We equip craft rooms in museums and schools. Our customers want visitors to make vessels from waste paper pulp, layer by layer, and to see how the machine does it. Their rooms often have no free socket, and children stand close by. They need a hand-cranked paper pulp 3D printer that stands on an ordinary table and runs without electricity.

Each site chooses its own vessel shapes. Staff must be able to change the outline themselves with hand tools, and the printer must repeat it without being steered. For freer work, a visitor should also be able to steer the growing piece by hand while pulp flows. Pulp is wet, fibrous and sometimes lumpy, and outlets clog. A clog must not break anything, and everything that pulp touches must come off and open for washing. The works must stay in view during use.

| Need | Target or limit |
|---|---|
| Yearly volume | 20 |
| Largest vessel | 160 mm across, 200 mm high |
| Wet bead | 6 mm wide, 4 mm high, on a vessel 112 mm across |
| Lean of the vessel's wall | up to 30° from upright |
| Hand-steered travel | at least 90 x 70 mm |
| Pulp pressure | 1.5 bar |
| Load on the build surface | 1 kg |
| Hand force at rated pressure | at most 5 N |
| Push on the crank with a blocked outlet | 20 N without damage |
| Cranking time for 200 mm of height | at most 15 minutes at 45 turns a minute |
| Room on the table, moving parts included | 450 mm deep, 700 mm wide, 600 mm high |
| Dry mass | at most 12 kg |
| Filling opening | children's fingers kept off moving parts, to ISO 13857 |

## Design

**What one layer asks of the hand**

A 6 x 4 mm bead at 56 mm radius takes 24 mm² x 2π x 56 mm = 8.4 ml. A 200 mm vessel has 50 layers. One crank must turn the vessel, raise the nozzle and push pulp in a fixed ratio. The hard cases are a clogged outlet with 20 N on the crank, and wet pulp near the drive.

**1. The plate turns and the nozzle rises**

If the plate sank instead, its rotary drive and the hand-steered slide would have to sink with it. So the plate stays at one height, above the drive space. A bridge carries the nozzle up two 8 mm columns, with 224 mm of stroke.

A Tr8 screw of 4 mm lead drives one end of the bridge only; a second screw would need another belt and would have to stay in step. Drag at the far column acts 313 mm from the screw. In 24 mm plain bushes with friction of 0.15, the tilt adds 2 x 0.15 x 313 / 24 = 3.9 times the drag. The far bush takes about half of that, which tilts the bridge further, so it jams. Both ends therefore run on ball bushings.

**2. Ten crank turns make a layer**

A single-start worm and a ten-tooth wheel turn the plate, and a 1:1 belt turns the lift screw with it. Fifty layers take 500 crank turns, or 11 minutes at 45 turns a minute. A 20:1 gear would take 22 minutes. The worm's lead angle is about 8°, so friction holds the bridge when the hand stops. A dog clutch ahead of the worm lets the crank feed pulp alone.

**3. An auger that can be refilled while it runs**

The widest vessel takes about 600 ml. A 74 mm piston would need 140 mm of stroke and a return each time it ran empty. An auger takes pulp through an open mouth at any time.

Its channel sweeps about 84 mm² x π x 66.7 mm = 17.6 ml a turn. It makes two thirds of a turn per layer, so it sweeps 11.7 ml for the 8.4 ml needed; the rest allows for slip. Shallow flutes in the barrel hold the pulp back, and sealing paint lets it slide on the auger.

I estimate 2.1 N m at the auger at 1.5 bar. Straight from a 30-tooth pulley, that is 2.1 N m / 9.55 mm = 220 N in a 6 mm belt. A 10:1 planetary gearbox inside the auger's core brings it to about 27 N with losses. The pressure's thrust, 0.15 N/mm² x 4,300 mm² = 645 N, returns through a thrust bearing and the gearbox case to a bayonet cap.

**4. Two clutches that slip before parts break**

Unprotected, 20 N at 118 mm becomes 2.36 N m x 1.5 x 10 = 35 N m at a jammed auger. The gearbox is rated at 3 N m. The relay shaft's inner pulley is therefore squeezed between friction washers by a 60 N spring: 2 x 0.3 x 60 N x 5.55 mm = 0.20 N m. With losses and drag in the pulley's bore, I expect about 2.5 N m at the auger.

The same parts behind the worm wheel spare the lift's stops from the crank. They also let a hand spin the plate back to lower the bridge.

**5. A bent wire holds the outline**

A cam plate would need cutting for each vessel. Staff can bend a 2.5 mm copper wire round pegs in a grid of holes in the side wall. As the bridge rises, two 2 mm pins follow the wire and move the nozzle sideways. The pins stand 5.6 mm apart between centres. At 30° of lean that leaves 5.6 x cos 30° = 4.85 mm for 4.5 mm of wire and pin; at 5 mm spacing they would jam.

**6. The same plate for hand steering**

The plate comes off its turning hub and sits on a cross slide with the same key, at the same height. On either, one M3 screw through its middle holds it down. A magnet of 15 N would let a push of 15 x 12.5 / 43.5 = 4.3 N at 56 mm radius tip it. The wire comes out, and a screw locks the nozzle carriage. The slide moves 100 x 80 mm. At the end of its y travel the plate passes the lift screw with 7 mm to spare, and the crank belt's guard with 4 mm.

Two crossed 5 mm rods carry the slide's block. With 10 N at the middle of the 164 mm free span, one rod sags 10 x 164³ / (48 x 207,000 x 30.7) = 0.14 mm.

**7. A clear box that needs no tooling**

Walls, decks and ribs are 5 mm clear acrylic, laser-cut with tabs. Folded sheet metal would hide the works. Three ribs tie into the front and rear walls and carry the gears and decks. The floor's middle hangs from two of them.

**Making**

- Acrylic sheet: laser-cut, with slots that take its thickness tolerance.
- Brackets, sliders, bridge ends, carriage, clutch and auger: printed in PETG. At 20 a year moulds make no sense. Most bores are bonded, clamped or have set screws, because printed press fits scatter.
- Worm, centre block and detent leaves: sintered PA12.
- Barrel and belt guards: printed in clear resin, so pulp and belts are visible.
- Feed cap: turned and milled acetal, for its seal seats and threads.
- Shafts: turned and ground stainless 303 with milled flats. Rods: sawn from hardened ground bar.
- Bought: flange bearings, ball bushings, GT2 belts and pulleys, gearbox, lead screw, seals and fasteners.

There are no cables, and nothing needs current. The one line is a 16 x 12 mm PVC hose, looped freely from barrel to nozzle.

**Assembly and service**

1. Fit the floor's bearings, vertical shafts and their belts.
2. Set the feed's slip clutch on the bench. Build the ribs with worm, dog clutch and shafts, then stand them in the floor.
3. Add the worm wheel and hang on the crank and feed belts; add walls, with the hand window's cover screwed on, selector and feet.
4. Lower in the lower deck with lift screw and cross slide, then the upper deck.
5. Add knob and hub, screw on the plate, then add columns and bridge.
6. Fit crank, top frame and the feed's shaft. Tension the belts by shifting bearings 1.25 mm either way; for the plate and lift belts, take off the hand window's cover to reach the nuts, and put it back. Screw on the belt guards, then hang in the feed.
7. Add wire and hose, and run it dry.

For washing, pull off the hose and take out four hanger screws. The feed slides 44 mm off its shaft, and belt and pulley stay on the wall. One locking screw frees the bayonet cap, and the auger pulls off its hexagon hub. Unscrew hub and gearbox before the cap is rinsed. The nozzle lifts out once its set screw is loosened.

**Check against the brief**

| Target | Verdict |
|---|---|
| 20 a year | Met: no piece needs its own mould |
| 160 x 200 mm vessel | Travel met: 190 mm plate, 224 mm lift. Full bead missed at 160 mm: a layer needs 12.1 ml, and only 11.7 ml are swept. The buyer must say whether a thinner bead will do there; if not, the feed needs a smaller pulley and its clutch a new setting |
| 6 x 4 mm bead at 112 mm | To be tested with wet pulp |
| 30° lean | Guide met; the pulp's own stand to be tested |
| 90 x 70 mm by hand | Met: 100 x 80 mm |
| 1.5 bar | To be tested |
| 1 kg on the plate | Met, at the rim too: there 10 N pulls on the plate's screw with 10 x 82.5 / 12.5 = 66 N, and loads the plastic round its insert with 66 / (π x 4 x 4) = 1.3 N/mm², where printed PETG bears some 20. A rod of the slide sees at most (10 x 95 + 10 x 164 / 4) / 12.3 = 111 N/mm², far below hardened steel's yield |
| 5 N hand force | To be tested; estimate 2 N |
| 20 N, blocked outlet | To be tested; the clutch should slip at about 2 N at the grip |
| 15 minutes | Met: 11 minutes |
| 450 x 700 x 600 mm | Depth and width met: about 400 x 595 mm, with crank and knob. Height missed near the top of the lift: the hose's loop stands at 541 mm with the bridge 64 mm up, and rises by about half of the remaining 160 mm, to some 620 mm. A rest on the top frame must lay the loop over sideways, under 600 mm; its path and drag have to be tried over the whole lift |
| 12 kg | Met by estimate: 8.7 kg; to be weighed |
| Filling opening | Met on the drawing: 5 mm squares, 12.4 mm from their outer face to the painted auger, where 10 mm is asked. Squares of 6 mm, the most allowed at this depth, on a mouth 2 mm lower would leave the print no margin. Each printed grille must still be gauged, and pulp takes more pushing through the finer one |
| Hand tools, washing, visible works | Met: the wire is bent round pegs by hand; hose, nozzle, barrel, cap and auger come off; walls, barrel and guards are clear |

**Weak spots still open**

- The auger builds pressure only if pulp grips the barrel well and slides on the auger. Stiff pulp will slip the clutch and must be thinned.
- The clutch has a narrow window between 2.1 and 3 N m, so each one is set by measurement.
- The feed ratio is fixed: narrow vessels get a fat bead and wide ones a thin bead.
- The wire's ends are fixed, so each outline has to start and end near 112 mm across. The brief leaves the shape to each site, so deck and top frame need more holes for the wire.
- At the lift's lower stop the screw pulls the lower deck up, and bows it between spacers 278 mm apart. A hand on the plate bypasses the clutch, so the deck needs a spacer beside the screw, and its stress worked out, before release.
- If carriage and hose drag with 3 N, the wire bows up to 3 x 293³ / (48 x 117,000 x 1.92) = 7 mm at mid-height. Staff must correct the bend, and at 220 N mm / 1.53 mm³ = 143 N/mm² soft copper would stay bowed. The drag must be measured and a harder wire chosen, or a thicker one with wider pin spacing, holes and clamps.
- A vessel with a floor covers the plate's screw. The turning hub lifts off its spindle together with the plate, but on the cross slide the vessel must come off the plate first. To carry it off wet, the plate needs a loose disc on top, not yet in the model.
- In hand-steered work, the next layer needs the dog clutch in for ten turns, and these also feed pulp.

**Guarded belts and a tall hose**

The grille guards only the feed. A clear cover, screwed on, closes the hand window into the drive space, and two clear guards enclose the crank and feed belts above the decks. Plate, bridge and lead screw still move in the open, so children need supervision. Whether staff always stand by is a question for the buyer; if they don't, these parts need clear covers too.

The model below doesn't have the hose rest, the spacer beside the lift screw or the further holes for the wire. These hold up its release.

design.py (build123d, millimetres) builds the pieces and their assembly, and ends with product, the parts list, where each made piece names the folder of its shop programs. Its other words: bodies: what moves as one, the first standing still; joins: how the copies of a body hold; joints: a tree, each at 0 in the pose drawn; holds_by: the pair that keeps a setting, or hand, or load; stops: copies that meet at the end of a range; loops: pins that close a linkage; couples: gears, screws, belts and cables; followers: pushed along until they touch; springs: their two ends; cables: drawn only; order: each copy with the way it comes from, and how far; show: about six seconds of the product at work; comes_out: pulls right out; along: threaded on before the wire is fixed; pushed: stays until it is moved on; bends: pressed aside as the other moves; carries: the load of its use; yearly: how many are made in a year; spec: the ratings, loads, sizes and flows of such a product; tools: tool points with their payload; unit: two parts of one bought reducer or screw. Part 1 of 4:

FILE: design.py
"""A hand-cranked paper pulp printer. Millimetres and degrees.

x runs from the front (selector) to the rear (feed barrel), y from the crank side to the wire side.
The crank drives the main shaft. From there two belts and a 10:1 gearbox inside the auger's core turn the auger, and a dog clutch
and a 10:1 worm turn the plate and the lead screw. A bent copper wire leads the nozzle along the bridge as it rises.
Ten turns of the crank give one turn of the plate, 4 mm of lift and two thirds of a turn of the auger: 11.7 ml swept, for the 8.4 ml
of a 6 x 4 mm bead at 56 mm radius. At the rated 1.5 bar (pulp that slides on smooth walls at 0.55 kPa) the auger asks 2.1 N m: 27 N in the belts, and about 2 N at the grip.
The pulley behind the worm slips at 0.2 N m: that spares the lift's stops, and lets a hand spin the plate back to lower the bridge.
The relay shaft's inner pulley is a like clutch: it slips when the nozzle clogs or the auger jams, which spares belts, gearbox and auger.
"""
from math import acos, atan2, cos, degrees, dist, hypot, pi, radians, sin, tan

from build123d import *


# Fits and holes
M3_CLEAR, M5_CLEAR, TAPPING_PILOT = 3.6, 5.5, 2.3
M3_NUT, M5_NUT, M5_LOCK_RING = 2.4, 4.7, 1.5
TAB_PLAY, PRINT_PLAY, SLIP, GLUE, PRESS, LEAD_IN, END_PLAY = 0.3, 0.3, 0.2, 0.2, 0.06, 0.5, 0.5
INSERT_D, INSERT_L, INSERT_TOP, SET_SCREW = 4, 4, 5, 6
M3_FLATS, NUT_POCKET, REAMED = 5.5, 1.6, 0.03  # nuts on printed pieces lie in hexagon pockets
PLATE_PAD, PLATE_SINK = 11, 3  # the plate's screw lies sunk in this round pad of its boss

# Acrylic box, of extruded sheet to ISO 7823-2: 5 +-0.25 thick, which the slots take
SHEET, HALF, BASE, TOP = 5, 185, 5, 405
INNER, FLOOR_TOP, ROOF = HALF - SHEET, BASE + SHEET, TOP - SHEET
LOWER_DECK, UPPER_DECK = 86, 107
LOWER_TOP, UPPER_TOP = LOWER_DECK + SHEET, UPPER_DECK + SHEET
REAR_TOP, ROOF_END = 339, 124
FLOOR_TAB, WALL_TAB, WALL_TAB_Z, ROOF_TAB, ROOF_TAB_X = 60, 52, 247, 40, (-105, 80)
RIB_Y, RIB_TAB, RIB_TAB_X = (-112, -57, 26), 30, (-135, 135)
RIB_END_Z = 35  # the ribs' end tabs lie in front and rear wall, which so carry gear train and decks
FLOOR_SCREW_X, T_SLOT_NUT, T_SLOT_DEPTH = 30, 6, 13  # the floor's middle hangs from the worm ribs, by a screw and a nut in a T-slot of each
FRONT_WINDOW, FRONT_WINDOW_Z = (326, 270, 20), 252
REAR_WINDOW, REAR_WINDOW_Z = (264, 100, 25), 225
ROOF_WINDOW, ROOF_WINDOW_X = (204, 280, 15), -34
HAND_WINDOW, HAND_WINDOW_Z = (130, 50, 10), 45
HAND_COVER, HAND_COVER_SCREWS = (158, 60, 5), (144, 44)
DECK_WINDOW = (152, 152, 5)
FLOOR_WINDOWS = [((-42, -146), (114, 48, 8)), ((142, -141), (44, 38, 8)), ((-72, -83), (50, 36, 8))]  # to belts, pulleys and clutch
RIB_WINDOW, RIB_WINDOW_AT, KEY_HOLE = (80, 32, 6), (-25, 32), 12  # ways for hexagon keys
FOOT_WALL, FOOT_REACH, FOOT_HEIGHT, FOOT_SCREW, FOOT_SCREW_Z, FOOT_DISH = 4, 39, 42, 18, 22, 2
CORNER, CORNER_WALL, CORNER_SCREW = 27, 4, 15.5
STACK_PLAY = 0.8  # each way: the lower column brackets stand on three thicknesses of sheet
SPACER, SPACER_BAR, SPACER_X, SPACER_Y = 16, 5, (-159, 119), 162

# Shafts, bearings and belts
SHAFT_D, FLAT_R, SHAFT_HOLE = 8, 3, 10
MAIN_X, MAIN_Z, CRANK_Z, RELAY_X, FEED_X, FEED_Z = -72, 66, 220, 155, 158, 376
KFL_PITCH, KFL_LENGTH, KFL_WIDTH, KFL_FLANGE, KFL_BOSS, KFL_HEIGHT, KFL_SCREW = 37, 48, 27, 4, 8.5, 13, 10.8
KFL_INSERT, KFL_RING, KFL_TILT = 21, 12, 40
BELT_PITCH, BELT_WIDTH, BELT_BACK, BELT_TOOTH = 2, 6, 0.65, 0.75
PULLEY_TEETH, FEED_TEETH = 20, 30  # tooth counts
PULLEY_HUB_D, PULLEY_HUB, PULLEY_FACE, PULLEY_LENGTH, PULLEY_SCREW = 16, 7.5, 7, 16, 3.5
PULLEY_MID = PULLEY_HUB + PULLEY_FACE / 2
OUTER_BELT_Y, INNER_BELT_Y, LIFT_BELT_Z, PLATE_BELT_Z = -161.5, -128.5, 29, 45
CRANK_SLOT, FEED_SLOT, BELT_SLOT_Y = (39, 16, 5), (40, 16, 5), -164
BELT_GAP = 18  # the ribs go down over the lift belt
# All five belts are tensioned by shifting bearings: the crank's in upright slots; the relay shaft's (relay and feed belt)
# and the plate spindle's (plate and lift belt) in wide holes, under flanged screws
TAKE_UP = 1.25
M5_FLOAT, M5_FLANGE = 5 + 2 * TAKE_UP, (11.8, 1)
# Clear belt guards on the crank wall, down to the upper deck: outer edges in x, top, and y of the face
GUARD_WALL, GUARD_EAR, GUARD_LUG = 1.5, 4, (10, 16)  # narrow lugs let the feed's guard pass behind the top frame
CRANK_GUARD, FEED_GUARD = (-100, -44, 240, -139), (134, INNER - PRINT_PLAY, 397, -147.2)
GUARD_HOLES = {"crank guard": [(-104.4, 150), (-39.6, 150)], "feed guard": [(129.6, 160), (129.6, 340)]}
STEADY_Z, STEADY_WIDTH, STEADY_TAB, BUSH_D, BUSH_L = 56.5, 40, 24, 12, 6
CARRIER_D, CARRIER_THICK, CARRIER_ANGLE, CARRIER_KEY = 16, 3, 45, 6
CLIP_GROOVE_D, CLIP_THICK, CLIP_D = 6, 0.7, 12  # DIN 6799 size 6
FRICTION_WASHER, DRIVE_WASHER, SPRING_WIRE, SPRING_D, SPRING_COILS = (14, 8.2, 1), 1, 1.4, 11.6, 5
SLIP_BOTTOM = PLATE_BELT_Z - PULLEY_MID - FRICTION_WASHER[2] - DRIVE_WASHER
SLIP_STACK = PULLEY_LENGTH + 2 * (FRICTION_WASHER[2] + DRIVE_WASHER)
SLIP_TOP = SLIP_BOTTOM + SLIP_STACK
SPRING_Z = FLOOR_TOP + KFL_HEIGHT
# The feed's slip clutch lies on the relay shaft, with the same washers, spring and E-clip as the plate's.
# Its spring seats on the outer pulley's hub, which is shifted along the flat to set the slip torque
FEED_SLIP_START = INNER_BELT_Y - PULLEY_MID - FRICTION_WASHER[2] - DRIVE_WASHER
FEED_SLIP_END = FEED_SLIP_START + SLIP_STACK
FEED_SPRING_Y = OUTER_BELT_Y + PULLEY_MID
HUB_D = 18

# Crank
CRANK_ANGLE, CRANK_RADIUS, CRANK_HUB, CRANK_TIP, CRANK_THICK = 38, 118, 37, 22, 17
# The flange bearing swivels, so the boss is set close against the wall on a PTFE washer, whose face takes the hand's tilt: 120 N for 20 N at the grip
CRANK_WASHER = (24, 8.4, 2)
CRANK_BOSS_D, CRANK_BOSS, CRANK_Y = CRANK_WASHER[0], 6, -HALF - CRANK_WASHER[2]
CRANK_PIN_D, CRANK_PIN_L, CRANK_PIN_Y, CRANK_PIN_PRESS = 3, 30, -199, 0.03  # cross pin: 6 MPa in the hub for 20 N at the grip
GRIP_D, GRIP_LENGTH = 18, 75
AXLE_D, AXLE_LENGTH, AXLE_HEAD, AXLE_SINK = 8, 80, (14, 3), 3.4  # ISO 2341 pin

# Clutch and selector
CLUTCH_D, CLUTCH_Y, DOG, DOG_ANGLE, SHIFT = 24, -83, 5, 84, 8
SLEEVE_GROOVE_D, SLEEVE_GROOVE, SLEEVE_LENGTH, FORK, FORK_AT = 16, 4.6, 17, 4, 10.6
SELECTOR_Y, BEZEL, BEZEL_SCREWS, LEAF_ROOM, BAR = -140, (52, 26, 13), (42, 17), 5.5, (4, 44, 8)
ARM_X, ARM_WIDTH, STEM_D, BUTTON_D = -141, 10, 7, 22
DOWEL_D, DOWEL_L, DOWEL_IN = 3, 24, 8  # steel core of the stem
LEAF_R, LEAF_CENTRE, LEAF_THICK, LEAF_WIDTH, LEAF_ARC, LEAF_CHAMBER = 19, 22.4, 1, 5, 104, (26, 17, 1)
BUTTON_Y = SELECTOR_Y - SHIFT / 2

# Worm gear: single start, left hand, so that cranking clockwise lifts the bridge
MODULE, WHEEL_TEETH, WHEEL_SHIFT, WHEEL_Z, WHEEL_FACE, PRESSURE = 2.5, 10, 0.2, 62, 14, 20
WORM_PITCH_D, WORM_LENGTH, WORM_HUB, BACKLASH, WHEEL_SCREW, WORM_TURNS = 18, 30, 8, 0.9, 11, 3
WHEEL_X = MAIN_X + WORM_PITCH_D / 2 + MODULE * (WHEEL_TEETH / 2 + WHEEL_SHIFT)

# Build plate and cross slide
PLATE_D, PLATE_Z, TICKS, TICK_LENGTH, CROSS, CROSS_BAR = 190, 122, 36, 6, 22, 5
SPINDLE_TOP, HUB_SOCKET, HUB_FLAT, HUB_FLANGE, PLATE_LIFT = 90, 25, 7, 25, 60
SEAT_Z, KEY, KEY_D, KEY_HEIGHT = 113, 20, 13, 4  # hub and centre block offer the plate the same seat and key, at the same height
RAIL_AT, RAIL_Z, RAIL_D, RAIL_LENGTH = 98, 95.5, 6, 140
X_TRAVEL, Y_TRAVEL = 50, 40  # each way; further along y the plate would meet the crank guard, then the lead screw
CROSS_ROD_D, X_ROD_Z, Y_ROD_Z, X_ROD_END, Y_ROD_END = 5, 97.5, 104, 90, 93
SLIDER_LENGTH, SLIDER_IN, SLIDER_OUT, SLIDER_BOTTOM = 20, 16, 8, 87
RAIL_BUSHING_D, RAIL_BUSHING_L, BLOCK_BUSHING_D, BLOCK_BUSHING_L = 12, 19, 10, 15  # LM6UU and LM5UU
CLIP_AT, CLIP_LUG, CLIP_LENGTH, CLIP_WIDTH, CLIP_TOP, CLIP_SCREW = X_TRAVEL + SLIDER_LENGTH / 2, 3, 23, 16, 100, 77
TABLE_X, TABLE_Y, BLOCK = -28, -34, (36, 40, 20)
BLOCK_Z = SEAT_Z - BLOCK[2]
KNOB_ROD_D, KNOB_ROD_GAP, KNOB_ROD_LENGTH, KNOB_SOCKET, KNOB_D, KNOB_LENGTH = 4, 26, 264, 15, 50, 30
KNOB_ROD_Y, KNOB_ROD_SCREW = TABLE_Y - 10, 10
KNOB_Y = KNOB_ROD_Y + KNOB_ROD_LENGTH - KNOB_SOCKET

# Lift and bridge
COLUMN_Y, ROD_D, COLUMN_FLOOR = 167, 8, 2
SCREW_Y, SCREW_Z, SCREW_LENGTH, SCREW_PITCH, SCREW_LEAD = -146, 14, 384, 2, 4
BRACKET_BASE, BRACKET_TAB, BRACKET_HEIGHT, BRACKET_WALL_SCREW, BRACKET_DECK_SCREW = 5, 4, 17, (13, 13), (12, 22)
BRACKET_RIM, BRACKET_SLIT = (2.5, 8), 1.5
BRIDGE_Z, BRIDGE_ROD_X, BRIDGE_ROD_END, END_UP, END_DOWN, END_DEPTH = 214, (24, 41), 163, 9, 21, 34
BUSHING_D, BUSHING_L, LONG_BUSHING_L = 15, 24, 45  # LM8UU and LM8LUU
NUT_FLANGE_D, NUT_FLANGE, NUT_BODY_D, NUT_BODY, NUT_PCD = 22, 3.5, 10.2, 10, 16  # flanged Tr8 nut
EAR_SCREW, EAR, EAR_SINK, ROD_SCREW = (-14.5, -3.5), (5, 7.5), 2.5, 22
NOZZLE_Y, CARRIAGE_LENGTH, CARRIAGE_BOTTOM, CARRIAGE_FLOOR, CARRIAGE_REAR = 56, 46, -13, -5, 63
NOZZLE_BORE, NOZZLE_SHANK, NOZZLE_TIP, NOZZLE_SCREW = 6, 10, -19, -9.5
LOCK_Y, LOCK_SCREW, LOCK_GAP = 12, 12, 0.25  # half a turn locks the carriage to the rear rod for free mode
HOSE_D, BARB_D, BARB_ROOT, BARB_BORE, BARB_LENGTH, BARB_PITCH, BARBS = 16, 14, 12.5, 9, 21, 6, 3  # they stretch the 12 mm hose by a sixth
FOLLOWER_Z, FOLLOWER_WIDTH, FOLLOWER_TENON, FOLLOWER_END, EYE_X, EYE_LENGTH = 207, 14, (8, 10, 6), 91, 94, 10
GUIDE_PIN_D, GUIDE_PIN_L, GUIDE_PIN_X, GUIDE_PIN_GAP, GUIDE_WINDOW = 2, 32, 71, 5.6, (76, 100, 10)

# Profile wire and its bending jig
WIRE_D, WIRE_X, WIRE_Y, WIRE_BOTTOM, WIRE_TOP, WIRE_BULGE, WIRE_TOWARD = 2.5, 97, 66, UPPER_DECK, 448, 28, 232
WIRE_BEND, WIRE_RADIUS, WIRE_FOOT, WIRE_WAIST = 35, 30, 145, 25
HOLDER_D, HOLDER_HEIGHT, HOLDER_EAR, HOLDER_SCREWS, HOLDER_SET = 14, 12, 4, 22, 8
WIRE_LEAN, WIRE_HOLE = 7, 3.2  # the wire leans out of holder and top frame into the window, and is drawn up through it
GRID_X, GRID_TOP, GRID_PITCH, GRID_COLUMNS, GRID_ROWS, GRID_HOLE = -77, 374, 14.3, 6, 17, 9
PEG_X, PEG_TOP, PEG_PITCH, PEGS, PEG_HEAD, PEG_SHANK = 79, 320, 30.5, 6, (15.5, 7), 16
PEG_PLAY, HOSE_PARK_D, NOTCH_R = 0.4, 30, 45
CLAMP_Z, CLAMP_SCREWS, CLAMP_EAR, CLAMP_THICK, CLAMP_WIRE = (124.5, 389.5), 38, 6, 10, 3

# Feed
BARREL_D, BARREL_BORE, BARREL_Y, BARREL_LENGTH, CONE, NECK_D, NECK, SPIGOT = 82, 74, -144, 244, 22, 20, 12, 26
BARREL_END = BARREL_LENGTH + CONE + NECK + SPIGOT
MOUTH_D, MOUTH_WALL, MOUTH_AT, MOUTH_TOP = 60, 3, 57, 49
GRILLE_GAP, GRILLE_BAR, GRILLE_DEPTH, GRILLE_BARS = 5, 2.2, 4, 7  # pulp is pressed through it; it keeps children's fingers off the auger (ISO 13857) and lumps out of the nozzle
FLUTES, FLUTE_R, FLUTE_DEPTH = 60, 2.5, 0.5  # close and shallow, they keep the pulp from turning with the auger
FUNNEL_AT, THROAT, SPIDER_AT, SPIDER, SPIDER_LEG = 233, 14, 252, (10, 7), 2.4  # three legs carry the auger's front bearing
HANGER, HANGER_X, HANGER_Y = 4, 108, (-90, -50, -10, 30)
LEDGE_Z, LEDGE_AT, LEDGE_LENGTH, APRON, APRON_Z = FEED_Z - BARREL_D / 2 - 1, 40, 194, (80, 4), 311
DRAW_OFF = 44  # for washing, the feed slides this far off its shaft; belt, pulley and shaft stay on the wall
CAP_D, CAP_LIP, CAP_PLUG, CAP_SPIGOT, CAP_SCREW_ANGLE, CAP_PAD = 80, 2, 20, 9, 150, (8, 1)  # plug, spigot and locking screw
# Bayonet: its mouth is wider than the O-ring, which passes the slots untouched
COLLAR_BORE, LUG_D, LUG_ROOT, LUG_AT, LUG_WIDTH, LUG_ANGLE, LUG_RAMP, LUGS, TWIST = 76, 78.4, 74.7, 5, 5, 54, 4, range(30, 360, 120), 60
CAP_SCREW_AT, CAP_TAP, CAP_DRILL = LUG_AT + LUG_WIDTH / 2, 9, 11
O_RING_AT, O_RING_GROOVE, SEAL, SEAL_PRESS, SEAL_LIP = 15.5, (69.2, 4), (52, 40, 7), 0.3, 0.3  # the lip seal keeps the auger's core dry
# Gearbox, thrust bearing and hexagon hub stand on the cap, inside the auger's core
GEARBOX_RATIO, GEARBOX_D, GEARBOX_LENGTH, GEARBOX_PILOT, GEARBOX_PCD, GEARBOX_INPUT, GEARBOX_SHAFT = 10, 36, 32, (22, 2), 30, (14, 14), 20
GEARBOX_DISC = (18, 2)
THRUST, THRUST_WASHER, HEX_FLATS, HEX_LENGTH, HEX_SCREW_AT = (22, 7), 2, 17, 18, 7
GEARBOX_Y = BARREL_Y + CAP_PLUG + CAP_SPIGOT
THRUST_Y = GEARBOX_Y + GEARBOX_LENGTH + GEARBOX_PILOT[1]
HEX_Y, INPUT_Y = THRUST_Y + THRUST[1], GEARBOX_Y - GEARBOX_PILOT[1]
AUGER_D, AUGER_CORE, AUGER_PITCH, AUGER_TURNS, AUGER_LAND, AUGER_RAMP, AUGER_LENGTH, AUGER_NOSE = 73, 59, 18, 11, 2.5, 7.5, 210, 20
AUGER_Y, AUGER_POCKET, JOURNAL_D, JOURNAL_L, JOURNAL_IN = BARREL_Y + CAP_PLUG + 1, (40, 44), 5, 24, 16

# Turned shafts: first end, last end, and the stretches that have a flat
SHAFTS = {
    "crank": (-205, -143, [(-159, -143)]),
    "main": (-INNER, CLUTCH_Y - 0.5, [(-159, -133), (CLUTCH_Y - 11, CLUTCH_Y - 0.5)]),
    "relay": (-INNER, -93, [(-INNER, FEED_SLIP_END)]),
    "worm": (CLUTCH_Y + 0.5, 45, [(CLUTCH_Y + 0.5, WORM_LENGTH / 2)]),
    "feed": (-INNER, INPUT_Y + GEARBOX_INPUT[1] - 1, [(-159, -148), (INPUT_Y - 1, INPUT_Y + GEARBOX_INPUT[1] - 1)]),
    "wheel": (FLOOR_TOP + 0.5, WHEEL_Z + WHEEL_FACE, [(FLOOR_TOP + 0.5, SLIP_TOP), (WHEEL_Z, WHEEL_Z + WHEEL_FACE)]),
    "spindle": (FLOOR_TOP + 0.5, SPINDLE_TOP, [(32, 56), (SPINDLE_TOP - HUB_FLAT - END_PLAY, SPINDLE_TOP)]),
}
# Where the groove for the E-clip begins
GROOVES = {name: face - 0.05 for name, face in (("wheel", SLIP_TOP), ("relay", FEED_SLIP_END))}
# Sawn rods: diameter and length
RODS = {
    "column": (ROD_D, ROOF - UPPER_TOP - 2 * COLUMN_FLOOR - STACK_PLAY),
    "bridge": (ROD_D, 2 * BRIDGE_ROD_END),
    "rail": (RAIL_D, RAIL_LENGTH),
    "x": (CROSS_ROD_D, 2 * X_ROD_END),
    "y": (CROSS_ROD_D, 2 * Y_ROD_END),
    "knob": (KNOB_ROD_D, KNOB_ROD_LENGTH),
}

X, Y, Z = Vector(1, 0, 0), Vector(0, 1, 0), Vector(0, 0, 1)
ON_BASE = (Align.CENTER, Align.CENTER, Align.MIN)
HANGING = (Align.CENTER, Align.CENTER, Align.MAX)
SIDES = (-1, 1)
CUT = Mode.SUBTRACT


def place(point, axis=Z, across=None):
    """A place whose own z runs along axis and whose own x runs along across."""
    return Location(Plane(origin=point, z_dir=axis, x_dir=across or (Y if abs(Vector(axis).X) > 0.9 else X)))


def polar(radius, angle):
    return radius * cos(radians(angle)), radius * sin(radians(angle))


def bearing_holes(x, y, angle=0):
    """The two screw holes of a KFL08 flange bearing."""
    dx, dy = polar(KFL_PITCH / 2, angle)
    return [(x - dx, y - dy), (x + dx, y + dy)]


def holes(points, diameter):
    with BuildSketch(mode=Mode.PRIVATE) as sketch:
        with Locations(*points):
            Circle(diameter / 2)
    return sketch.sketch


def cross(length, bar):
    with BuildSketch(mode=Mode.PRIVATE) as sketch:
        Rectangle(length, bar)
        Rectangle(bar, length)
    return sketch.sketch


def d_bore(play):
    """The section of an 8 mm shaft with its flat toward +x, grown by play."""
    with BuildSketch(mode=Mode.PRIVATE) as sketch:
        Circle((SHAFT_D + play) / 2)
        with Locations((FLAT_R + play / 2, 0)):
            Rectangle(SHAFT_D, SHAFT_D, align=(Align.MIN, Align.CENTER), mode=CUT)
    return sketch.sketch


def insert_seat(tip, way, top=INSERT_TOP):
    """The hole for a heat-set M3 insert and its set screw, whose tip bears at tip and whose head lies toward way."""
    with BuildPart(mode=Mode.PRIVATE) as seat:
        with BuildSketch(Plane(origin=tip, z_dir=way).offset(top - INSERT_L)):
            Circle(INSERT_D / 2)
        extrude(amount=3 * INSERT_L)
        with BuildSketch(Plane(origin=tip, z_dir=way).offset(-1)):
            Circle(1.6)
        extrude(amount=top)
    return seat.part


def hexagon(flats, rotation=0):
    with BuildSketch(mode=Mode.PRIVATE) as sketch:
        RegularPolygon(flats / 2, 6, major_radius=False, rotation=rotation)
    return sketch.sketch


def sector(radius, start, end):
    with BuildSketch(mode=Mode.PRIVATE) as sketch:
        with BuildLine():
            Polyline(polar(radius, start), (0, 0), polar(radius, end))
            CenterArc((0, 0), radius, start, end - start)
        make_face()
    return sketch.sketch


def nut_pocket(rotation=0):
    """Takes an M3 nut, under a face at z = 0."""
    with BuildPart(mode=Mode.PRIVATE) as pocket:
        extrude(hexagon(M3_FLATS + PRINT_PLAY, rotation), amount=-NUT_POCKET)
    return pocket.part


def lead_in(diameter):
    """The chamfer at the mouth of a bore that runs along +z."""
    return Solid.make_cone(diameter / 2 + LEAD_IN, diameter / 2 - LEAD_IN, 2 * LEAD_IN)


def thread_turn(section, lead, left=False, turns=1):
    """A turn of a thread's ridge, from its section (radius, z)."""
    with BuildPart(mode=Mode.PRIVATE) as turn:
        with BuildLine():
            Helix(lead, turns * lead, section[0][0], lefthand=left)
        with BuildSketch(Plane.XZ):
            Polygon(*section, align=None)
        sweep(is_frenet=True)
    return turn.part


# ---------------------------------------------------------------- laser-cut acrylic

FOOT_HOLES = [(s * (HALF - FOOT_SCREW), FOOT_SCREW_Z) for s in SIDES]
CORNER_AT, CORNER_Z = INNER - CORNER_SCREW, ROOF - CORNER_SCREW
BRACKET_Z = (UPPER_TOP + BRACKET_WALL_SCREW[1], ROOF - BRACKET_WALL_SCREW[1])
BRACKET_HOLES = [(BRACKET_DECK_SCREW[0], s * (INNER - BRACKET_DECK_SCREW[1])) for s in SIDES]
CLIP_HOLES = [p for a in SIDES for b in SIDES for p in ((a * RAIL_AT, b * CLIP_SCREW), (a * CLIP_SCREW, b * RAIL_AT))]
CLAMP_HOLES = [(GRID_X + s * CLAMP_SCREWS / 2, z) for z in CLAMP_Z for s in SIDES]
BEZEL_HOLES = [(SELECTOR_Y + s * BEZEL_SCREWS[0] / 2, MAIN_Z + BEZEL_SCREWS[1] / 2) for s in SIDES]
HOLDER_HOLES = [(WIRE_X, WIRE_Y + s * HOLDER_SCREWS / 2) for s in SIDES]
KEY_HOLES = [(RELAY_X, RIB_Y[0] + SHEET + KFL_SCREW), (MAIN_X, RIB_Y[1] + SHEET + KFL_SCREW), (MAIN_X, -(WORM_LENGTH + WORM_HUB) / 2)]
FLOOR_SCREWS = [(FLOOR_SCREW_X, y + SHEET / 2) for y in RIB_Y[1:]]
PEG_HOLES = [(PEG_X, PEG_TOP - k * PEG_PITCH) for k in range(PEGS)]
COVER_HOLES = [(a * HAND_COVER_SCREWS[0] / 2, HAND_WINDOW_Z + b * HAND_COVER_SCREWS[1] / 2) for a in SIDES for b in SIDES]


def side_blank():
    """A side wall with its notches for floor, top frame and end walls, and the holes that both sides have."""
    with BuildSketch(mode=Mode.PRIVATE) as wall:
        with Locations((0, (BASE + TOP) / 2)):
            Rectangle(2 * HALF, TOP - BASE)
        with Locations((0, BASE)):
            Rectangle(FLOOR_TAB + TAB_PLAY, 2 * SHEET, mode=CUT)
        with Locations(*[(x, TOP) for x in ROOF_TAB_X]):
            Rectangle(ROOF_TAB + TAB_PLAY, 2 * SHEET, mode=CUT)
        with Locations(*[(s * HALF, WALL_TAB_Z) for s in SIDES]):
            Rectangle(2 * SHEET, WALL_TAB + TAB_PLAY, mode=CUT)
        add(holes([*FOOT_HOLES, (-CORNER_AT, CORNER_Z), (BRACKET_WALL_SCREW[0], BRACKET_Z[1])], M3_CLEAR), mode=CUT)
        with Locations((BRACKET_WALL_SCREW[0], BRACKET_Z[0])):
            SlotCenterToCenter(2 * STACK_PLAY, M3_CLEAR, rotation=90, mode=CUT)
    return wall.sketch


def end_blank(top):
    with BuildSketch(mode=Mode.PRIVATE) as wall:
        with Locations((0, (BASE + top) / 2)):
            Rectangle(2 * INNER, top - BASE)
        with Locations((0, WALL_TAB_Z)):
            Rectangle(2 * HALF, WALL_TAB)
        with Locations((0, BASE)):
            Rectangle(FLOOR_TAB + TAB_PLAY, 2 * SHEET, mode=CUT)
        with Locations(*[(y + SHEET / 2, RIB_END_Z) for y in RIB_Y]):
            Rectangle(SHEET + TAB_PLAY, RIB_TAB + TAB_PLAY, mode=CUT)
        add(holes(FOOT_HOLES, M3_CLEAR), mode=CUT)
    return wall.sketch


def make_crank_wall():
    with BuildPart() as wall:
        with BuildSketch() as flat:
            add(side_blank())
            fillet(flat.vertices().group_by(Axis.Y)[-1].sort_by(Axis.X)[-1], HALF - FEED_X)
            add(holes(bearing_holes(MAIN_X, MAIN_Z) + bearing_holes(FEED_X, FEED_Z, -KFL_TILT), M5_CLEAR), mode=CUT)
            add(holes(bearing_holes(RELAY_X, MAIN_Z, -KFL_TILT), M5_FLOAT), mode=CUT)
            with Locations(*bearing_holes(MAIN_X, CRANK_Z)):
                SlotCenterToCenter(2 * TAKE_UP, M5_CLEAR, rotation=90, mode=CUT)
            with Locations((MAIN_X, CRANK_Z)):
                SlotCenterToCenter(2 * TAKE_UP, SHAFT_HOLE, rotation=90, mode=CUT)
            add(holes([(MAIN_X, MAIN_Z), (FEED_X, FEED_Z)], SHAFT_HOLE), mode=CUT)  # the shafts draw out when a belt is changed
            add(holes([point for screws in GUARD_HOLES.values() for point in screws], M3_CLEAR), mode=CUT)
            add(holes([(RELAY_X, MAIN_Z)], SHAFT_HOLE + TAKE_UP), mode=CUT)
        extrude(amount=SHEET)
    return wall.part


def make_wire_wall():
    with BuildPart() as wall:
        with BuildSketch():
            add(side_blank())
            with Locations((FEED_X, REAR_TOP)):  # notch for the hose at the barrel's end
                Rectangle(2 * NOTCH_R, 2 * NOTCH_R, align=(Align.MIN, Align.MIN), mode=CUT)
            with Locations((FEED_X + 5, FEED_Z + 5)):
                Circle(NOTCH_R, mode=CUT)
            with Locations((GRID_X, GRID_TOP - GRID_PITCH * (GRID_ROWS - 1) / 2)):  # the wire is bent round pegs in this grid
                with GridLocations(GRID_PITCH, GRID_PITCH, GRID_COLUMNS, GRID_ROWS):
                    Circle(GRID_HOLE / 2, mode=CUT)
            with Locations((0, HAND_WINDOW_Z)):
                RectangleRounded(*HAND_WINDOW, mode=CUT)
            with Locations((0, Y_ROD_Z)):
                SlotOverall(2 * X_TRAVEL + KNOB_ROD_GAP + KNOB_ROD_D + 1, KNOB_ROD_D + 2, mode=CUT)  # its ends catch the knob's rods
            add(holes(PEG_HOLES, GRID_HOLE), mode=CUT)
            add(holes([(PEG_X, GRID_TOP)], HOSE_PARK_D), mode=CUT)
            add(holes([*CLAMP_HOLES, *COVER_HOLES], M3_CLEAR), mode=CUT)
        extrude(amount=SHEET)
    return wall.part


def make_hand_cover():
    """Closes the hand window from outside; its nuts are bonded to the wall."""
    with BuildPart() as cover:
        with BuildSketch():
            with Locations((0, HAND_WINDOW_Z)):
                RectangleRounded(*HAND_COVER)
            add(holes(COVER_HOLES, M3_CLEAR), mode=CUT)
        extrude(amount=SHEET)
    return cover.part


def make_front_wall():
    with BuildPart() as wall:
        with BuildSketch():
            add(end_blank(TOP))
            with Locations((0, TOP)):
                Rectangle(FLOOR_TAB + TAB_PLAY, 2 * SHEET, mode=CUT)
            with Locations((0, FRONT_WINDOW_Z)):
                RectangleRounded(*FRONT_WINDOW, mode=CUT)
            with Locations((SELECTOR_Y, MAIN_Z)):
                SlotCenterToCenter(SHIFT, STEM_D + 1, mode=CUT)
            add(holes([*BEZEL_HOLES, *[(y, z - BEZEL_SCREWS[1]) for y, z in BEZEL_HOLES], *[(s * CORNER_AT, CORNER_Z) for s in SIDES]], M3_CLEAR), mode=CUT)
        extrude(amount=SHEET)
    return wall.part


def make_rear_wall():
    with BuildPart() as wall:
        with BuildSketch():
            add(end_blank(REAR_TOP))
            with Locations((BARREL_Y - 5, LEDGE_Z)):  # the feed stands on this sill, and slides along it
                Rectangle(BARREL_LENGTH + DRAW_OFF + 15, BARREL_D, align=(Align.MIN, Align.MIN), mode=CUT)
            with Locations((0, REAR_WINDOW_Z)):
                RectangleRounded(*REAR_WINDOW, mode=CUT)
        extrude(amount=SHEET)
    return wall.part


def rib_slots():
    with BuildSketch(mode=Mode.PRIVATE) as slots:
        with Locations(*[(x, y + SHEET / 2) for x in RIB_TAB_X for y in RIB_Y]):
            Rectangle(RIB_TAB + TAB_PLAY, SHEET + TAB_PLAY)
    return slots.sketch


def make_floor():
    with BuildPart() as floor:
        with BuildSketch():
            Rectangle(2 * INNER, 2 * INNER)
            add(cross(2 * HALF, FLOOR_TAB))
            add(rib_slots(), mode=CUT)
            add(holes(FLOOR_SCREWS, M3_CLEAR), mode=CUT)
            add(holes(bearing_holes(WHEEL_X, 0, 90), M5_CLEAR), mode=CUT)
            add(holes(bearing_holes(0, 0, 90), M5_FLOAT), mode=CUT)
            add(holes([(0, 0), (WHEEL_X, 0)], SHAFT_HOLE), mode=CUT)
            for centre, size in FLOOR_WINDOWS:
                with Locations(centre):
                    RectangleRounded(*size, mode=CUT)
            add(holes(KEY_HOLES, KEY_HOLE), mode=CUT)
        extrude(amount=SHEET)
    return floor.part


def make_top_frame():
    with BuildPart() as frame:
        with BuildSketch():
            with Locations(((ROOF_END - INNER) / 2, 0)):
                Rectangle(ROOF_END + INNER, 2 * INNER)
            with Locations(*[(x, 0) for x in ROOF_TAB_X]):
                Rectangle(ROOF_TAB, 2 * HALF)
            with Locations((-INNER, 0)):
                Rectangle(2 * SHEET, FLOOR_TAB)
            with Locations((ROOF_WINDOW_X, 0)):
                RectangleRounded(*ROOF_WINDOW, mode=CUT)
            add(holes([*BRACKET_HOLES, *[(-CORNER_AT, s * CORNER_AT) for s in SIDES], *[(HANGER_X, y) for y in HANGER_Y]], M3_CLEAR), mode=CUT)
            add(holes(HOLDER_HOLES, M3_CLEAR), mode=CUT)
            with Locations(((WIRE_X + ROOF_WINDOW_X) / 2, WIRE_Y)):  # the wire's way to the window
                SlotCenterToCenter(WIRE_X - ROOF_WINDOW_X, M3_CLEAR, mode=CUT)
        extrude(amount=SHEET)
    return frame.part


def deck_blank():
    with BuildSketch(mode=Mode.PRIVATE) as deck:
        Rectangle(2 * INNER - TAB_PLAY, 2 * INNER - TAB_PLAY)
        with Locations((MAIN_X, BELT_SLOT_Y)):
            RectangleRounded(*CRANK_SLOT, mode=CUT)
        with Locations(((RELAY_X + FEED_X) / 2 - 1, BELT_SLOT_Y)):
            RectangleRounded(*FEED_SLOT, mode=CUT)
        with Locations(*[(x, s * SPACER_Y) for x in SPACER_X for s in SIDES]):
            add(cross(SPACER + TAB_PLAY, SPACER_BAR + TAB_PLAY), mode=CUT)
        add(holes([(0, SCREW_Y)], SHAFT_HOLE), mode=CUT)
    return deck.sketch


def make_lower_deck():
    with BuildPart() as deck:
        with BuildSketch():
            add(deck_blank())
            add(rib_slots(), mode=CUT)
            with PolarLocations(RAIL_AT - (SLIDER_IN - SLIDER_OUT) / 2, 4):  # the sliders run in these slots
                Rectangle(SLIDER_IN + SLIDER_OUT + 2, 2 * (CLIP_AT + CLIP_LUG) + TAB_PLAY, mode=CUT)
            Circle(HUB_D / 2 + 2, mode=CUT)
            add(holes(bearing_holes(0, 0, CARRIER_ANGLE), CARRIER_KEY), mode=CUT)  # a key reaches the bush carrier's screws
            add(holes(CLIP_HOLES, M3_CLEAR), mode=CUT)
            add(holes(bearing_holes(0, SCREW_Y, 90), M5_CLEAR), mode=CUT)
        extrude(amount=SHEET)
    return deck.part


def make_upper_deck():
    with BuildPart() as deck:
        with BuildSketch():
            add(deck_blank())
            RectangleRounded(*DECK_WINDOW, mode=CUT)
            add(holes(BRACKET_HOLES, INSERT_D), mode=CUT)  # inserts, not nuts: the knob's rods pass close under the deck
            add(holes([(WIRE_X, WIRE_Y)], WIRE_HOLE), mode=CUT)  # steadies the wire's lower end
        extrude(amount=SHEET)
    return deck.part


def rib_blank():
    with BuildSketch(mode=Mode.PRIVATE) as rib:
        with Locations((0, (FLOOR_TOP + LOWER_DECK) / 2)):
            Rectangle(2 * INNER - TAB_PLAY, LOWER_DECK - FLOOR_TOP)
            with Locations(*[(x, 0) for x in RIB_TAB_X]):
                Rectangle(RIB_TAB, LOWER_TOP - BASE)
        with Locations((0, RIB_END_Z)):
            Rectangle(2 * HALF, RIB_TAB)
        chamfer([v for end in (0, -1) for v in rib.vertices().group_by(Axis.X)[end]], LEAD_IN)
        add(holes([(MAIN_X, MAIN_Z)], SHAFT_HOLE), mode=CUT)
        add(holes(bearing_holes(MAIN_X, MAIN_Z), M5_CLEAR), mode=CUT)
        with Locations((0, LIFT_BELT_Z)):
            Rectangle(BELT_GAP, LIFT_BELT_Z, align=(Align.CENTER, Align.MAX), mode=CUT)
    return rib.sketch


def make_belt_rib():
    with BuildPart() as rib:
        with BuildSketch():
            add(rib_blank())
            with Locations((0, LIFT_BELT_Z)):  # way for the lift belt
                RectangleRounded(28, 16, 6, mode=CUT)
            add(holes([(RELAY_X, MAIN_Z)], SHAFT_HOLE + TAKE_UP), mode=CUT)
            add(holes(bearing_holes(RELAY_X, MAIN_Z, -KFL_TILT), M5_FLOAT), mode=CUT)
            with Locations((-INNER, MAIN_Z)):  # guides the shifter's arm
                Rectangle(2 * (INNER + ARM_X) + ARM_WIDTH + PRINT_PLAY, BAR[2] + PRINT_PLAY, mode=CUT)
        extrude(amount=SHEET)
    return rib.part


def make_worm_rib():
    with BuildPart() as rib:
        with BuildSketch():
            add(rib_blank())
            with Locations(RIB_WINDOW_AT):
                RectangleRounded(*RIB_WINDOW, mode=CUT)
            with Locations((0, STEADY_Z + SHEET / 2)):
                Rectangle(STEADY_TAB + TAB_PLAY, SHEET + TAB_PLAY, mode=CUT)
            with Locations((FLOOR_SCREW_X, FLOOR_TOP)):
                Rectangle(M3_CLEAR, T_SLOT_DEPTH, align=(Align.CENTER, Align.MIN), mode=CUT)
                with Locations((0, T_SLOT_NUT)):
                    Rectangle(M3_FLATS + TAB_PLAY, M3_CLEAR, align=(Align.CENTER, Align.MIN), mode=CUT)
        extrude(amount=SHEET)
    return rib.part


def make_steady_plate():
    """Carries the upper bushes of plate spindle and wheel shaft"""
    near, far = RIB_Y[1] + SHEET, RIB_Y[2]
    with BuildPart() as plate:
        with BuildSketch():
            with Locations((0, (near + far) / 2)):
                Rectangle(STEADY_WIDTH, far - near)
                Rectangle(STEADY_TAB, far - near + 2 * SHEET)
            with Locations((WHEEL_X / 2, 0)):
                SlotCenterToCenter(-WHEEL_X, BUSH_D + 8)
            add(holes([(WHEEL_X, 0)], BUSH_D + GLUE), mode=CUT)
            Circle(CARRIER_D / 2 + TAKE_UP, mode=CUT)
            add(holes(bearing_holes(0, 0, CARRIER_ANGLE), M5_CLEAR), mode=CUT)
        extrude(amount=SHEET)
    return plate.part


TICK_LINES = [(polar(PLATE_D / 2 - TICK_LENGTH - 0.5, a), polar(PLATE_D / 2 - 0.5, a)) for a in range(0, 360, 360 // TICKS)]
TICK_LINES += [(polar(CROSS_BAR, a), polar(HUB_FLANGE / 2, a)) for a in range(45, 360, 90)]


def make_build_plate():
    with BuildPart() as plate:
        with BuildSketch():
            Circle(PLATE_D / 2)
            add(cross(CROSS + PRINT_PLAY, CROSS_BAR + PRINT_PLAY), mode=CUT)
            Circle((PLATE_PAD + PRINT_PLAY) / 2, mode=CUT)
        extrude(amount=SHEET)
        with BuildSketch(Plane.XY.offset(SHEET)):
            for (x0, y0), (x1, y1) in TICK_LINES:
                with Locations(((x0 + x1) / 2, (y0 + y1) / 2)):
                    Rectangle(hypot(x1 - x0, y1 - y0), 0.3, rotation=degrees(atan2(y1, x1)))
        extrude(amount=-0.3, mode=CUT)
    return plate.part


# ---------------------------------------------------------------- printed frame fittings

def make_foot():
    """The box's corner is the origin; the walls run along +x and +y."""
    with BuildPart(mode=Mode.PRIVATE) as wing:
        with BuildSketch(Plane.XZ):
            Polygon((-FOOT_WALL, 0), (FOOT_REACH - 2, 0), (FOOT_REACH, 2), (FOOT_REACH, 16), (FOOT_REACH - 4, 20), (27, 20), (15, 32), (16, 38),
                    (13, FOOT_HEIGHT), (-FOOT_WALL, FOOT_HEIGHT), align=None)
        extrude(amount=FOOT_WALL)
        chamfer([e for e in wing.faces().sort_by(Axis.Y)[0].edges() if e.center().X > 1 - FOOT_WALL], 1.2)
        with Locations(place((FOOT_SCREW, FOOT_DISH - FOOT_WALL, FOOT_SCREW_Z), -Y)):
            Cone(6, 9, FOOT_DISH, align=ON_BASE, mode=CUT)
            Cylinder(M3_CLEAR / 2, 2 * FOOT_WALL, mode=CUT)
        split(bisect_by=Plane(origin=(0, 0, 0), z_dir=(1, -1, 0)))
    with BuildPart() as foot:
        add(wing.part)
        mirror(about=Plane(origin=(0, 0, 0), z_dir=(1, -1, 0)))
        with BuildSketch():  # the floor stands on this pad
            Polygon((0, 0), (FOOT_REACH - 2, 0), (FOOT_REACH - 2, 10), (10, FOOT_REACH - 2), (0, FOOT_REACH - 2), align=None)
        extrude(amount=BASE)
        split(bisect_by=Plane(origin=(3 - FOOT_WALL, -FOOT_WALL, 0), z_dir=(1, 1, 0)))
        split(bisect_by=Plane(origin=(3 - FOOT_WALL, -FOOT_WALL, 10), z_dir=(1, 1, 0.9)))
    return foot.part


def make_corner_bracket():
    """The inside corner under the top frame is the origin."""
    planes = [Plane((0, 0, 0), X, Y), Plane((0, 0, 0), -Z, X), Plane((0, 0, 0), Y, -Z)]
    with BuildPart() as bracket:
        for plane, turn in zip(planes, (0, 90, 0)):
            with BuildSketch(plane):
                Polygon((0, 0), (CORNER, 0), (CORNER, CORNER / 2), (CORNER / 2, CORNER), (0, CORNER), align=None)
                add(holes([(CORNER_SCREW, CORNER_SCREW)], M3_CLEAR), mode=CUT)
            extrude(amount=CORNER_WALL)
            add(plane * Pos(CORNER_SCREW, CORNER_SCREW, CORNER_WALL) * nut_pocket(turn), mode=CUT)
    return bracket.part


def make_deck_spacer():
    gap = UPPER_DECK - LOWER_TOP
    with BuildPart() as spacer:
        Box(SPACER, SPACER, gap, align=ON_BASE)
        chamfer(spacer.edges().filter_by(Axis.Z), 1.5)
        with BuildSketch(Plane.XY.offset(-SHEET)):
            add(cross(SPACER, SPACER_BAR))
        extrude(amount=gap + 2 * SHEET)
        chamfer([e for f in (0, -1) for e in spacer.faces().sort_by(Axis.Z)[f].edges()], LEAD_IN)
    return spacer.part


def make_column_bracket():
    """The wall is at y = 0 and the deck at z = 0."""
    rod, screw = INNER - COLUMN_Y, INNER + SCREW_Y
    with BuildPart() as bracket:
        with BuildSketch():
            Polygon((-10, 0), (18, 0), (18, 26), (5, screw + 8), (-5, screw + 8), (-13, screw - 2), (-13, 12), align=None)
        extrude(amount=BRACKET_BASE)
        with BuildSketch(Plane.XZ):
            Polygon((-10, 0), (18, 0), (18, BRACKET_HEIGHT), (-7, BRACKET_HEIGHT), (-10, BRACKET_HEIGHT - 3), align=None)
        extrude(amount=-BRACKET_TAB)
        with BuildSketch():  # rim along the front edge
            rim = BRACKET_RIM[0]
            Polygon((-10, 0), (rim - 10, 0), (rim - 13, 12), (rim - 13, screw - 8), (-13, screw - 6), (-13, 12), align=None)
        extrude(amount=BRACKET_RIM[1])
        with Locations((0, rod, 0)):
            Cylinder(7, 2 * BRACKET_BASE, align=ON_BASE)
        with Locations((0, rod, BRACKET_BASE)):
            Box(BRACKET_SLIT, ROD_D, BRACKET_BASE, align=(Align.CENTER, Align.MIN, Align.MIN), mode=CUT)
        with Locations((0, rod, COLUMN_FLOOR)):
            Cylinder((ROD_D + SLIP) / 2, BRACKET_HEIGHT, align=ON_BASE, mode=CUT)
        add(place((0, rod, 2 * BRACKET_BASE), -Z) * lead_in(ROD_D + SLIP), mode=CUT)
        with Locations((0, screw, 0)):
            Cylinder(SHAFT_HOLE / 2, 4 * BRACKET_BASE, mode=CUT)
        with Locations((*BRACKET_DECK_SCREW, BRACKET_BASE), place((BRACKET_WALL_SCREW[0], BRACKET_TAB, BRACKET_WALL_SCREW[1]), Y)):
            Cylinder(M3_CLEAR / 2, BRACKET_BASE, align=HANGING, mode=CUT)
            add(nut_pocket(), mode=CUT)
    return bracket.part


def make_mirrored_bracket():
    with BuildPart() as bracket:
        add(mirror(make_column_bracket(), about=Plane.XZ, mode=Mode.PRIVATE))
    return bracket.part


def make_bush_carrier():
    """Holds the spindle's upper bush, and shifts on the steady plate (z = 0) with the spindle's flange bearing"""
    with BuildPart() as carrier:
        with BuildSketch():
            SlotCenterToCenter(KFL_PITCH, M5_FLOAT + 7)
            Circle(CARRIER_D / 2 + 4)
            add(holes(bearing_holes(0, 0), M5_FLOAT), mode=CUT)
        extrude(amount=CARRIER_THICK)
        Cylinder(CARRIER_D / 2, SHEET, align=HANGING)
        with Locations((0, 0, -SHEET)):
            Cylinder((BUSH_D + GLUE) / 2, BUSH_L, align=ON_BASE, mode=CUT)
            Cylinder(SHAFT_HOLE / 2, SHEET + CARRIER_THICK, align=ON_BASE, mode=CUT)  # the bush stops on this shoulder
            add(lead_in(BUSH_D + GLUE), mode=CUT)
    return carrier.part


# ---------------------------------------------------------------- crank

def belt_guard(x0, x1, top, face, screws):
    """Open toward the crank wall and the upper deck; z = 0 is the face that looks into the box."""
    low, depth, corner = UPPER_TOP + PRINT_PLAY, INNER + face, (Align.MIN, Align.MIN, Align.MIN)
    with BuildPart(mode=Mode.PRIVATE) as guard:
        with Locations((x0, low, 0)):
            Box(x1 - x0, top - low, depth, align=corner)
        with BuildSketch(Plane.XY.offset(depth - GUARD_EAR)):
            with Locations(*screws):
                Rectangle(*GUARD_LUG)
            add(holes(screws, M3_CLEAR), mode=CUT)
        extrude(amount=GUARD_EAR)
        with Locations((x0 + GUARD_WALL, low - GUARD_WALL, GUARD_WALL)):
            Box(x1 - x0 - 2 * GUARD_WALL, top - low, depth, align=corner, mode=CUT)
    return guard.part


def make_crank_guard():
    return belt_guard(*CRANK_GUARD, GUARD_HOLES["crank guard"])


def make_feed_guard():
    """The feed shaft passes through its face, close behind the feed cap."""
    with BuildPart() as guard:
        add(belt_guard(*FEED_GUARD, GUARD_HOLES["feed guard"]))
        with Locations((FEED_X, FEED_Z, 0)):
            Cylinder(SHAFT_HOLE / 2, 4 * GUARD_WALL, mode=CUT)
    return guard.part


def make_crank_arm():
    """The arm runs along +x; z = 0 is the end of the boss, next to the wall."""
    face = CRANK_BOSS + CRANK_THICK
    socket = CRANK_Y - SHAFTS["crank"][0]
    with BuildPart() as arm:
        with BuildSketch(Plane.XY.offset(CRANK_BOSS)):
            lean = degrees(acos((CRANK_HUB - CRANK_TIP) / 2 / CRANK_RADIUS))
            (x0, y0), (x1, y1) = polar(CRANK_HUB / 2, lean), polar(CRANK_TIP / 2, lean)
            with BuildLine():
                ThreePointArc((x0, y0), (-CRANK_HUB / 2, 0), (x0, -y0))
                Line((x0, -y0), (CRANK_RADIUS + x1, -y1))
                ThreePointArc((CRANK_RADIUS + x1, -y1), (CRANK_RADIUS + CRANK_TIP / 2, 0), (CRANK_RADIUS + x1, y1))
                Line((CRANK_RADIUS + x1, y1), (x0, y0))
            make_face()
        extrude(amount=CRANK_THICK)
        chamfer(arm.faces().sort_by(Axis.Z)[-1].edges(), 1.5)
        with BuildSketch(Plane.XY.offset(CRANK_BOSS)) as windows:
            Polygon((12, -11.5), (32, -10), (48, 9), (12, 11.5), align=None)
            Circle(CRANK_HUB / 2 + 3, mode=CUT)
            Polygon((41, -9.5), (81, -7), (64, 8.5), (55, 9), align=None)
            Polygon((90, -6.5), (105, -5.5), (105, 5.5), (76, 7.5), align=None)
            fillet(windows.vertices(), 2)
        extrude(amount=CRANK_THICK, mode=CUT)
        Cylinder(CRANK_BOSS_D / 2, CRANK_BOSS, align=ON_BASE)
        with Locations((0, 0, face)):
            Cone(11.5, 14, 2.5, align=HANGING, mode=CUT)
        Cylinder((SHAFT_D + SLIP) / 2, socket, align=ON_BASE, mode=CUT)
        add(lead_in(SHAFT_D + SLIP), mode=CUT)
        with Locations(place((0, 0, CRANK_Y - CRANK_PIN_Y), X)):  # runs on into the first window, so that the pin can be driven out
            Cylinder((CRANK_PIN_D + SLIP) / 2, CRANK_HUB + 8, mode=CUT)
        with Locations(place((CRANK_RADIUS, 0, CRANK_BOSS), -Z)):
            CounterBoreHole((AXLE_D + PRINT_PLAY) / 2, AXLE_HEAD[0] / 2 + PRINT_PLAY, AXLE_SINK)
    return arm.part


def make_grip():
    with BuildPart() as grip:
        Cylinder(GRIP_D / 2, GRIP_LENGTH, align=ON_BASE)
        chamfer(grip.edges().filter_by(GeomType.CIRCLE), 1)
        Cylinder((AXLE_D + GLUE) / 2, AXLE_LENGTH - CRANK_THICK + AXLE_SINK, align=ON_BASE, mode=CUT)
        add(lead_in(AXLE_D + GLUE), mode=CUT)
    return grip.part


# ---------------------------------------------------------------- clutch, selector and worm gear

def dogs(start):
    """Two dogs, each DOG_ANGLE wide."""
    with BuildSketch(mode=Mode.PRIVATE) as sketch:
        for a in (start, start + 180):
            Polygon((0, 0), polar(CLUTCH_D, a), polar(CLUTCH_D, a + DOG_ANGLE), align=None)
        Circle(CLUTCH_D / 2, mode=Mode.INTERSECT)
        Circle(SHAFT_D / 2 + 1, mode=CUT)
    return sketch.sketch

def make_clutch_hub():
    """z = 0 is the face that carries the dogs."""
    with BuildPart() as hub:
        with BuildSketch(Plane.XZ):
            Polygon((0, -10.5), (HUB_D / 2, -10.5), (HUB_D / 2, -4.5), (CLUTCH_D / 2, -1.5), (CLUTCH_D / 2, 0), (0, 0), align=None)
        revolve(axis=Axis.Z)
        with BuildSketch():
            add(d_bore(SLIP))
        extrude(amount=-10.5, mode=CUT)
        add(Pos(0, 0, -10.5) * lead_in(SHAFT_D + SLIP), mode=CUT)
        add(insert_seat((FLAT_R, 0, -7), X), mode=CUT)
        extrude(dogs(0), amount=DOG)
    return hub.part


def make_clutch_sleeve():
    """z = 0 is the hub's face when the clutch is in."""
    face, groove = DOG + PRINT_PLAY, FORK_AT - SLEEVE_GROOVE / 2
    with BuildPart() as sleeve:
        with Locations((0, 0, face)):
            Cylinder(CLUTCH_D / 2, SLEEVE_LENGTH - face, align=ON_BASE)
        with BuildSketch(Plane.XY.offset(groove)):
            Circle(CLUTCH_D / 2)
            Circle(SLEEVE_GROOVE_D / 2, mode=CUT)
        extrude(amount=SLEEVE_GROOVE, mode=CUT)
        with BuildSketch(Plane.XY.offset(face)):
            add(d_bore(PRINT_PLAY))
        extrude(amount=SLEEVE_LENGTH, mode=CUT)
        add(Pos(0, 0, face) * lead_in(SHAFT_D + PRINT_PLAY), mode=CUT)
        with BuildSketch(Plane.XY.offset(face)):
            add(dogs(90))
        extrude(amount=-DOG)
    return sleeve.part


def make_shifter():
    """Slide bar, cranked arm and fork. The origin is on the button's axis, at the wall's inner face."""
    bar_x, arm_x = BEZEL[2] - BAR[0], ARM_X + INNER
    fork_x, fork_y = MAIN_X + INNER, CLUTCH_Y + FORK_AT - BUTTON_Y
    arm_y = fork_y + FORK / 2 - ARM_WIDTH / 2
    with BuildPart() as shifter:
        with BuildSketch():
            with BuildLine():
                FilletPolyline((bar_x, 0), (arm_x, 0), (arm_x, arm_y), (fork_x - 28, arm_y), radius=12)
                offset(amount=ARM_WIDTH / 2, kind=Kind.INTERSECTION)
            make_face()
            with Locations((bar_x, 0)):
                Rectangle(2 * bar_x, BAR[1], align=(Align.MAX, Align.CENTER), mode=CUT)
                Rectangle(BAR[0], BAR[1], align=(Align.MIN, Align.CENTER))
            with Locations((fork_x - 28, fork_y)):
                Rectangle(19, FORK, align=(Align.MIN, Align.CENTER))
        extrude(amount=BAR[2] / 2, both=True)
        with BuildSketch(Plane((fork_x, fork_y, 0), X, -Y)):
            Circle(CLUTCH_D / 2 + 1)
            with Locations((CLUTCH_D / 2, 0)):
                SlotCenterToCenter(CLUTCH_D, SLEEVE_GROOVE_D + 2 * PRINT_PLAY, mode=CUT)
                Rectangle(CLUTCH_D - 8, 2 * CLUTCH_D, mode=CUT)
        extrude(amount=FORK / 2, both=True)
        with Locations(place((bar_x, 0, 0), X)):
            Cylinder((DOWEL_D + GLUE) / 2, DOWEL_IN + END_PLAY, align=ON_BASE, mode=CUT)
            add(lead_in(DOWEL_D + GLUE), mode=CUT)
    return shifter.part


def leaf_arc(thick, radius, arc):
    """The upper detent leaf, arched toward the button's stem."""
    with BuildSketch(mode=Mode.PRIVATE) as sketch:
        with Locations((0, LEAF_CENTRE)):
            Circle(radius + thick / 2)
            Circle(radius - thick / 2, mode=CUT)
            Polygon((0, 0), polar(2 * radius, 270 - arc / 2), polar(2 * radius, 270 + arc / 2), align=None, mode=Mode.INTERSECT)
    return sketch.sketch


def make_bezel():
    """z = 0 lies on the front wall."""
    with BuildPart() as bezel:
        Box(*BEZEL, align=ON_BASE)
        chamfer(bezel.edges().filter_by(Axis.Z), 1)
        with BuildSketch():
            RectangleRounded(*LEAF_CHAMBER)
            for turn in (0, 180):
                add(leaf_arc(LEAF_THICK + PRINT_PLAY, LEAF_R + PRINT_PLAY / 2, LEAF_ARC + 5), rotation=turn)  # longer than the leaf, which spreads as it is pressed
        extrude(amount=LEAF_ROOM, mode=CUT)
        with Locations((0, 0, BEZEL[2])):
            Box(BEZEL[0], BAR[2] + PRINT_PLAY, BAR[0], align=HANGING, mode=CUT)
        with BuildSketch():
            SlotOverall(SHIFT + STEM_D, STEM_D + PRINT_PLAY)  # its ends are the selector's stops
            with GridLocations(*BEZEL_SCREWS, 2, 2):
                Circle(M3_CLEAR / 2)
        extrude(amount=BEZEL[2], mode=CUT)
        with Locations(*[(y - SELECTOR_Y, z - MAIN_Z, BEZEL[2]) for y, z in BEZEL_HOLES]):
            add(nut_pocket(), mode=CUT)
    return bezel.part


def make_detent_leaf():
    with BuildPart() as leaf:
        extrude(leaf_arc(LEAF_THICK, LEAF_R, LEAF_ARC), amount=LEAF_WIDTH)
    return leaf.part


def make_button():
    """z = 0 is the inner face of the front wall; the stem points to +z."""
    under = -SHEET - PRINT_PLAY
    with BuildPart() as button:
        with Locations((0, 0, under)):
            Cylinder(BUTTON_D / 2, 4.5, align=HANGING)
        chamfer(button.edges().filter_by(GeomType.CIRCLE).sort_by(Axis.Z)[0], 0.8)
        with BuildSketch(Plane.XY.offset(under - 4.5)):
            SlotOverall(BUTTON_D - 4, 4.5)
        extrude(amount=-2.5, taper=20)
        with Locations((0, 0, under)):
            Cylinder(STEM_D / 2, BEZEL[2] - BAR[0] - under, align=ON_BASE)
        chamfer(button.edges().filter_by(GeomType.CIRCLE).sort_by(Axis.Z)[-1], LEAD_IN)
        with Locations((0, 0, BEZEL[2] - BAR[0])):
            Cylinder((DOWEL_D + GLUE) / 2, DOWEL_L - DOWEL_IN, align=HANGING, mode=CUT)
    return button.part


def make_worm():
    """Its thread ends bluntly, outside the mesh."""
    lead, pitch_r, slope = pi * MODULE, WORM_PITCH_D / 2, tan(radians(PRESSURE))
    half = lambda r: (lead / 2 - BACKLASH) / 2 - (r - pitch_r) * slope
    root, tip = pitch_r - 1.25 * MODULE, pitch_r + MODULE
    foot = root - 0.3
    turn = thread_turn([(foot, -half(foot)), (tip, -half(tip)), (tip, half(tip)), (foot, half(foot))], lead, left=True)
    with BuildPart() as worm:
        Cylinder(root, WORM_LENGTH, rotation=(0, 0, 45))
        for k in range(WORM_TURNS):
            add(Pos(0, 0, (k - WORM_TURNS / 2) * lead) * Rot(0, 0, 90) * turn)
        with Locations((0, 0, -WORM_LENGTH / 2)):
            Cylinder(HUB_D / 2, WORM_HUB, align=HANGING)
        with BuildSketch():
            add(d_bore(SLIP))
        extrude(amount=WORM_LENGTH, both=True, mode=CUT)
        add(place((0, 0, WORM_LENGTH / 2), -Z) * lead_in(SHAFT_D + SLIP), mode=CUT)
        add(insert_seat((FLAT_R, 0, -(WORM_LENGTH + WORM_HUB) / 2), X), mode=CUT)
    return worm.part


def make_worm_wheel():
    """Straight involute teeth; the worm's backlash makes room for its lead angle."""
    pitch_r = MODULE * WHEEL_TEETH / 2
    base, tip, root = pitch_r * cos(radians(PRESSURE)), pitch_r + MODULE * (1 + WHEEL_SHIFT), pitch_r - MODULE * (1.25 - WHEEL_SHIFT)
    involute = lambda a: degrees(tan(a) - a)
    half = degrees((pi / 2 + 2 * WHEEL_SHIFT * tan(radians(PRESSURE))) / WHEEL_TEETH) + involute(radians(PRESSURE))
    flank = [(r, half - involute(acos(base / r))) for r in (base + (tip - base) * (k / 6) ** 1.5 for k in range(7))]
    with BuildPart() as wheel:
        with BuildSketch():
            with BuildLine():
                for a in range(0, 360, 360 // WHEEL_TEETH):
                    Line(polar(root, a - half), polar(base, a - half))
                    Spline(*[polar(r, a - h) for r, h in flank])
                    RadiusArc(polar(tip, a - flank[-1][1]), polar(tip, a + flank[-1][1]), -tip)
                    Spline(*[polar(r, a + h) for r, h in flank[::-1]])
                    Line(polar(base, a + half), polar(root, a + half))
                    RadiusArc(polar(root, a + half), polar(root, a + 360 / WHEEL_TEETH - half), -root)
            make_face()
            add(d_bore(SLIP), rotation=90, mode=CUT)
        extrude(amount=WHEEL_FACE)
        add(insert_seat((0, FLAT_R, WHEEL_SCREW), Y), mode=CUT)  # in a tooth gap, above the worm's track
    return wheel.part


def make_drive_washer():
    """Keyed to the flat of wheel shaft or relay shaft. One on each side grips the slip pulley through a friction washer"""
    with BuildPart() as washer:
        with BuildSketch():
            Circle(FRICTION_WASHER[0] / 2)
            add(d_bore(SLIP), mode=CUT)
        extrude(amount=DRIVE_WASHER)
    return washer.part


# ---------------------------------------------------------------- plate hub and cross slide

def key_outline(play):
    with BuildSketch(mode=Mode.PRIVATE) as sketch:
        add(cross(KEY + play, CROSS_BAR + play))
        Circle((KEY_D + play) / 2)
    return sketch.sketch
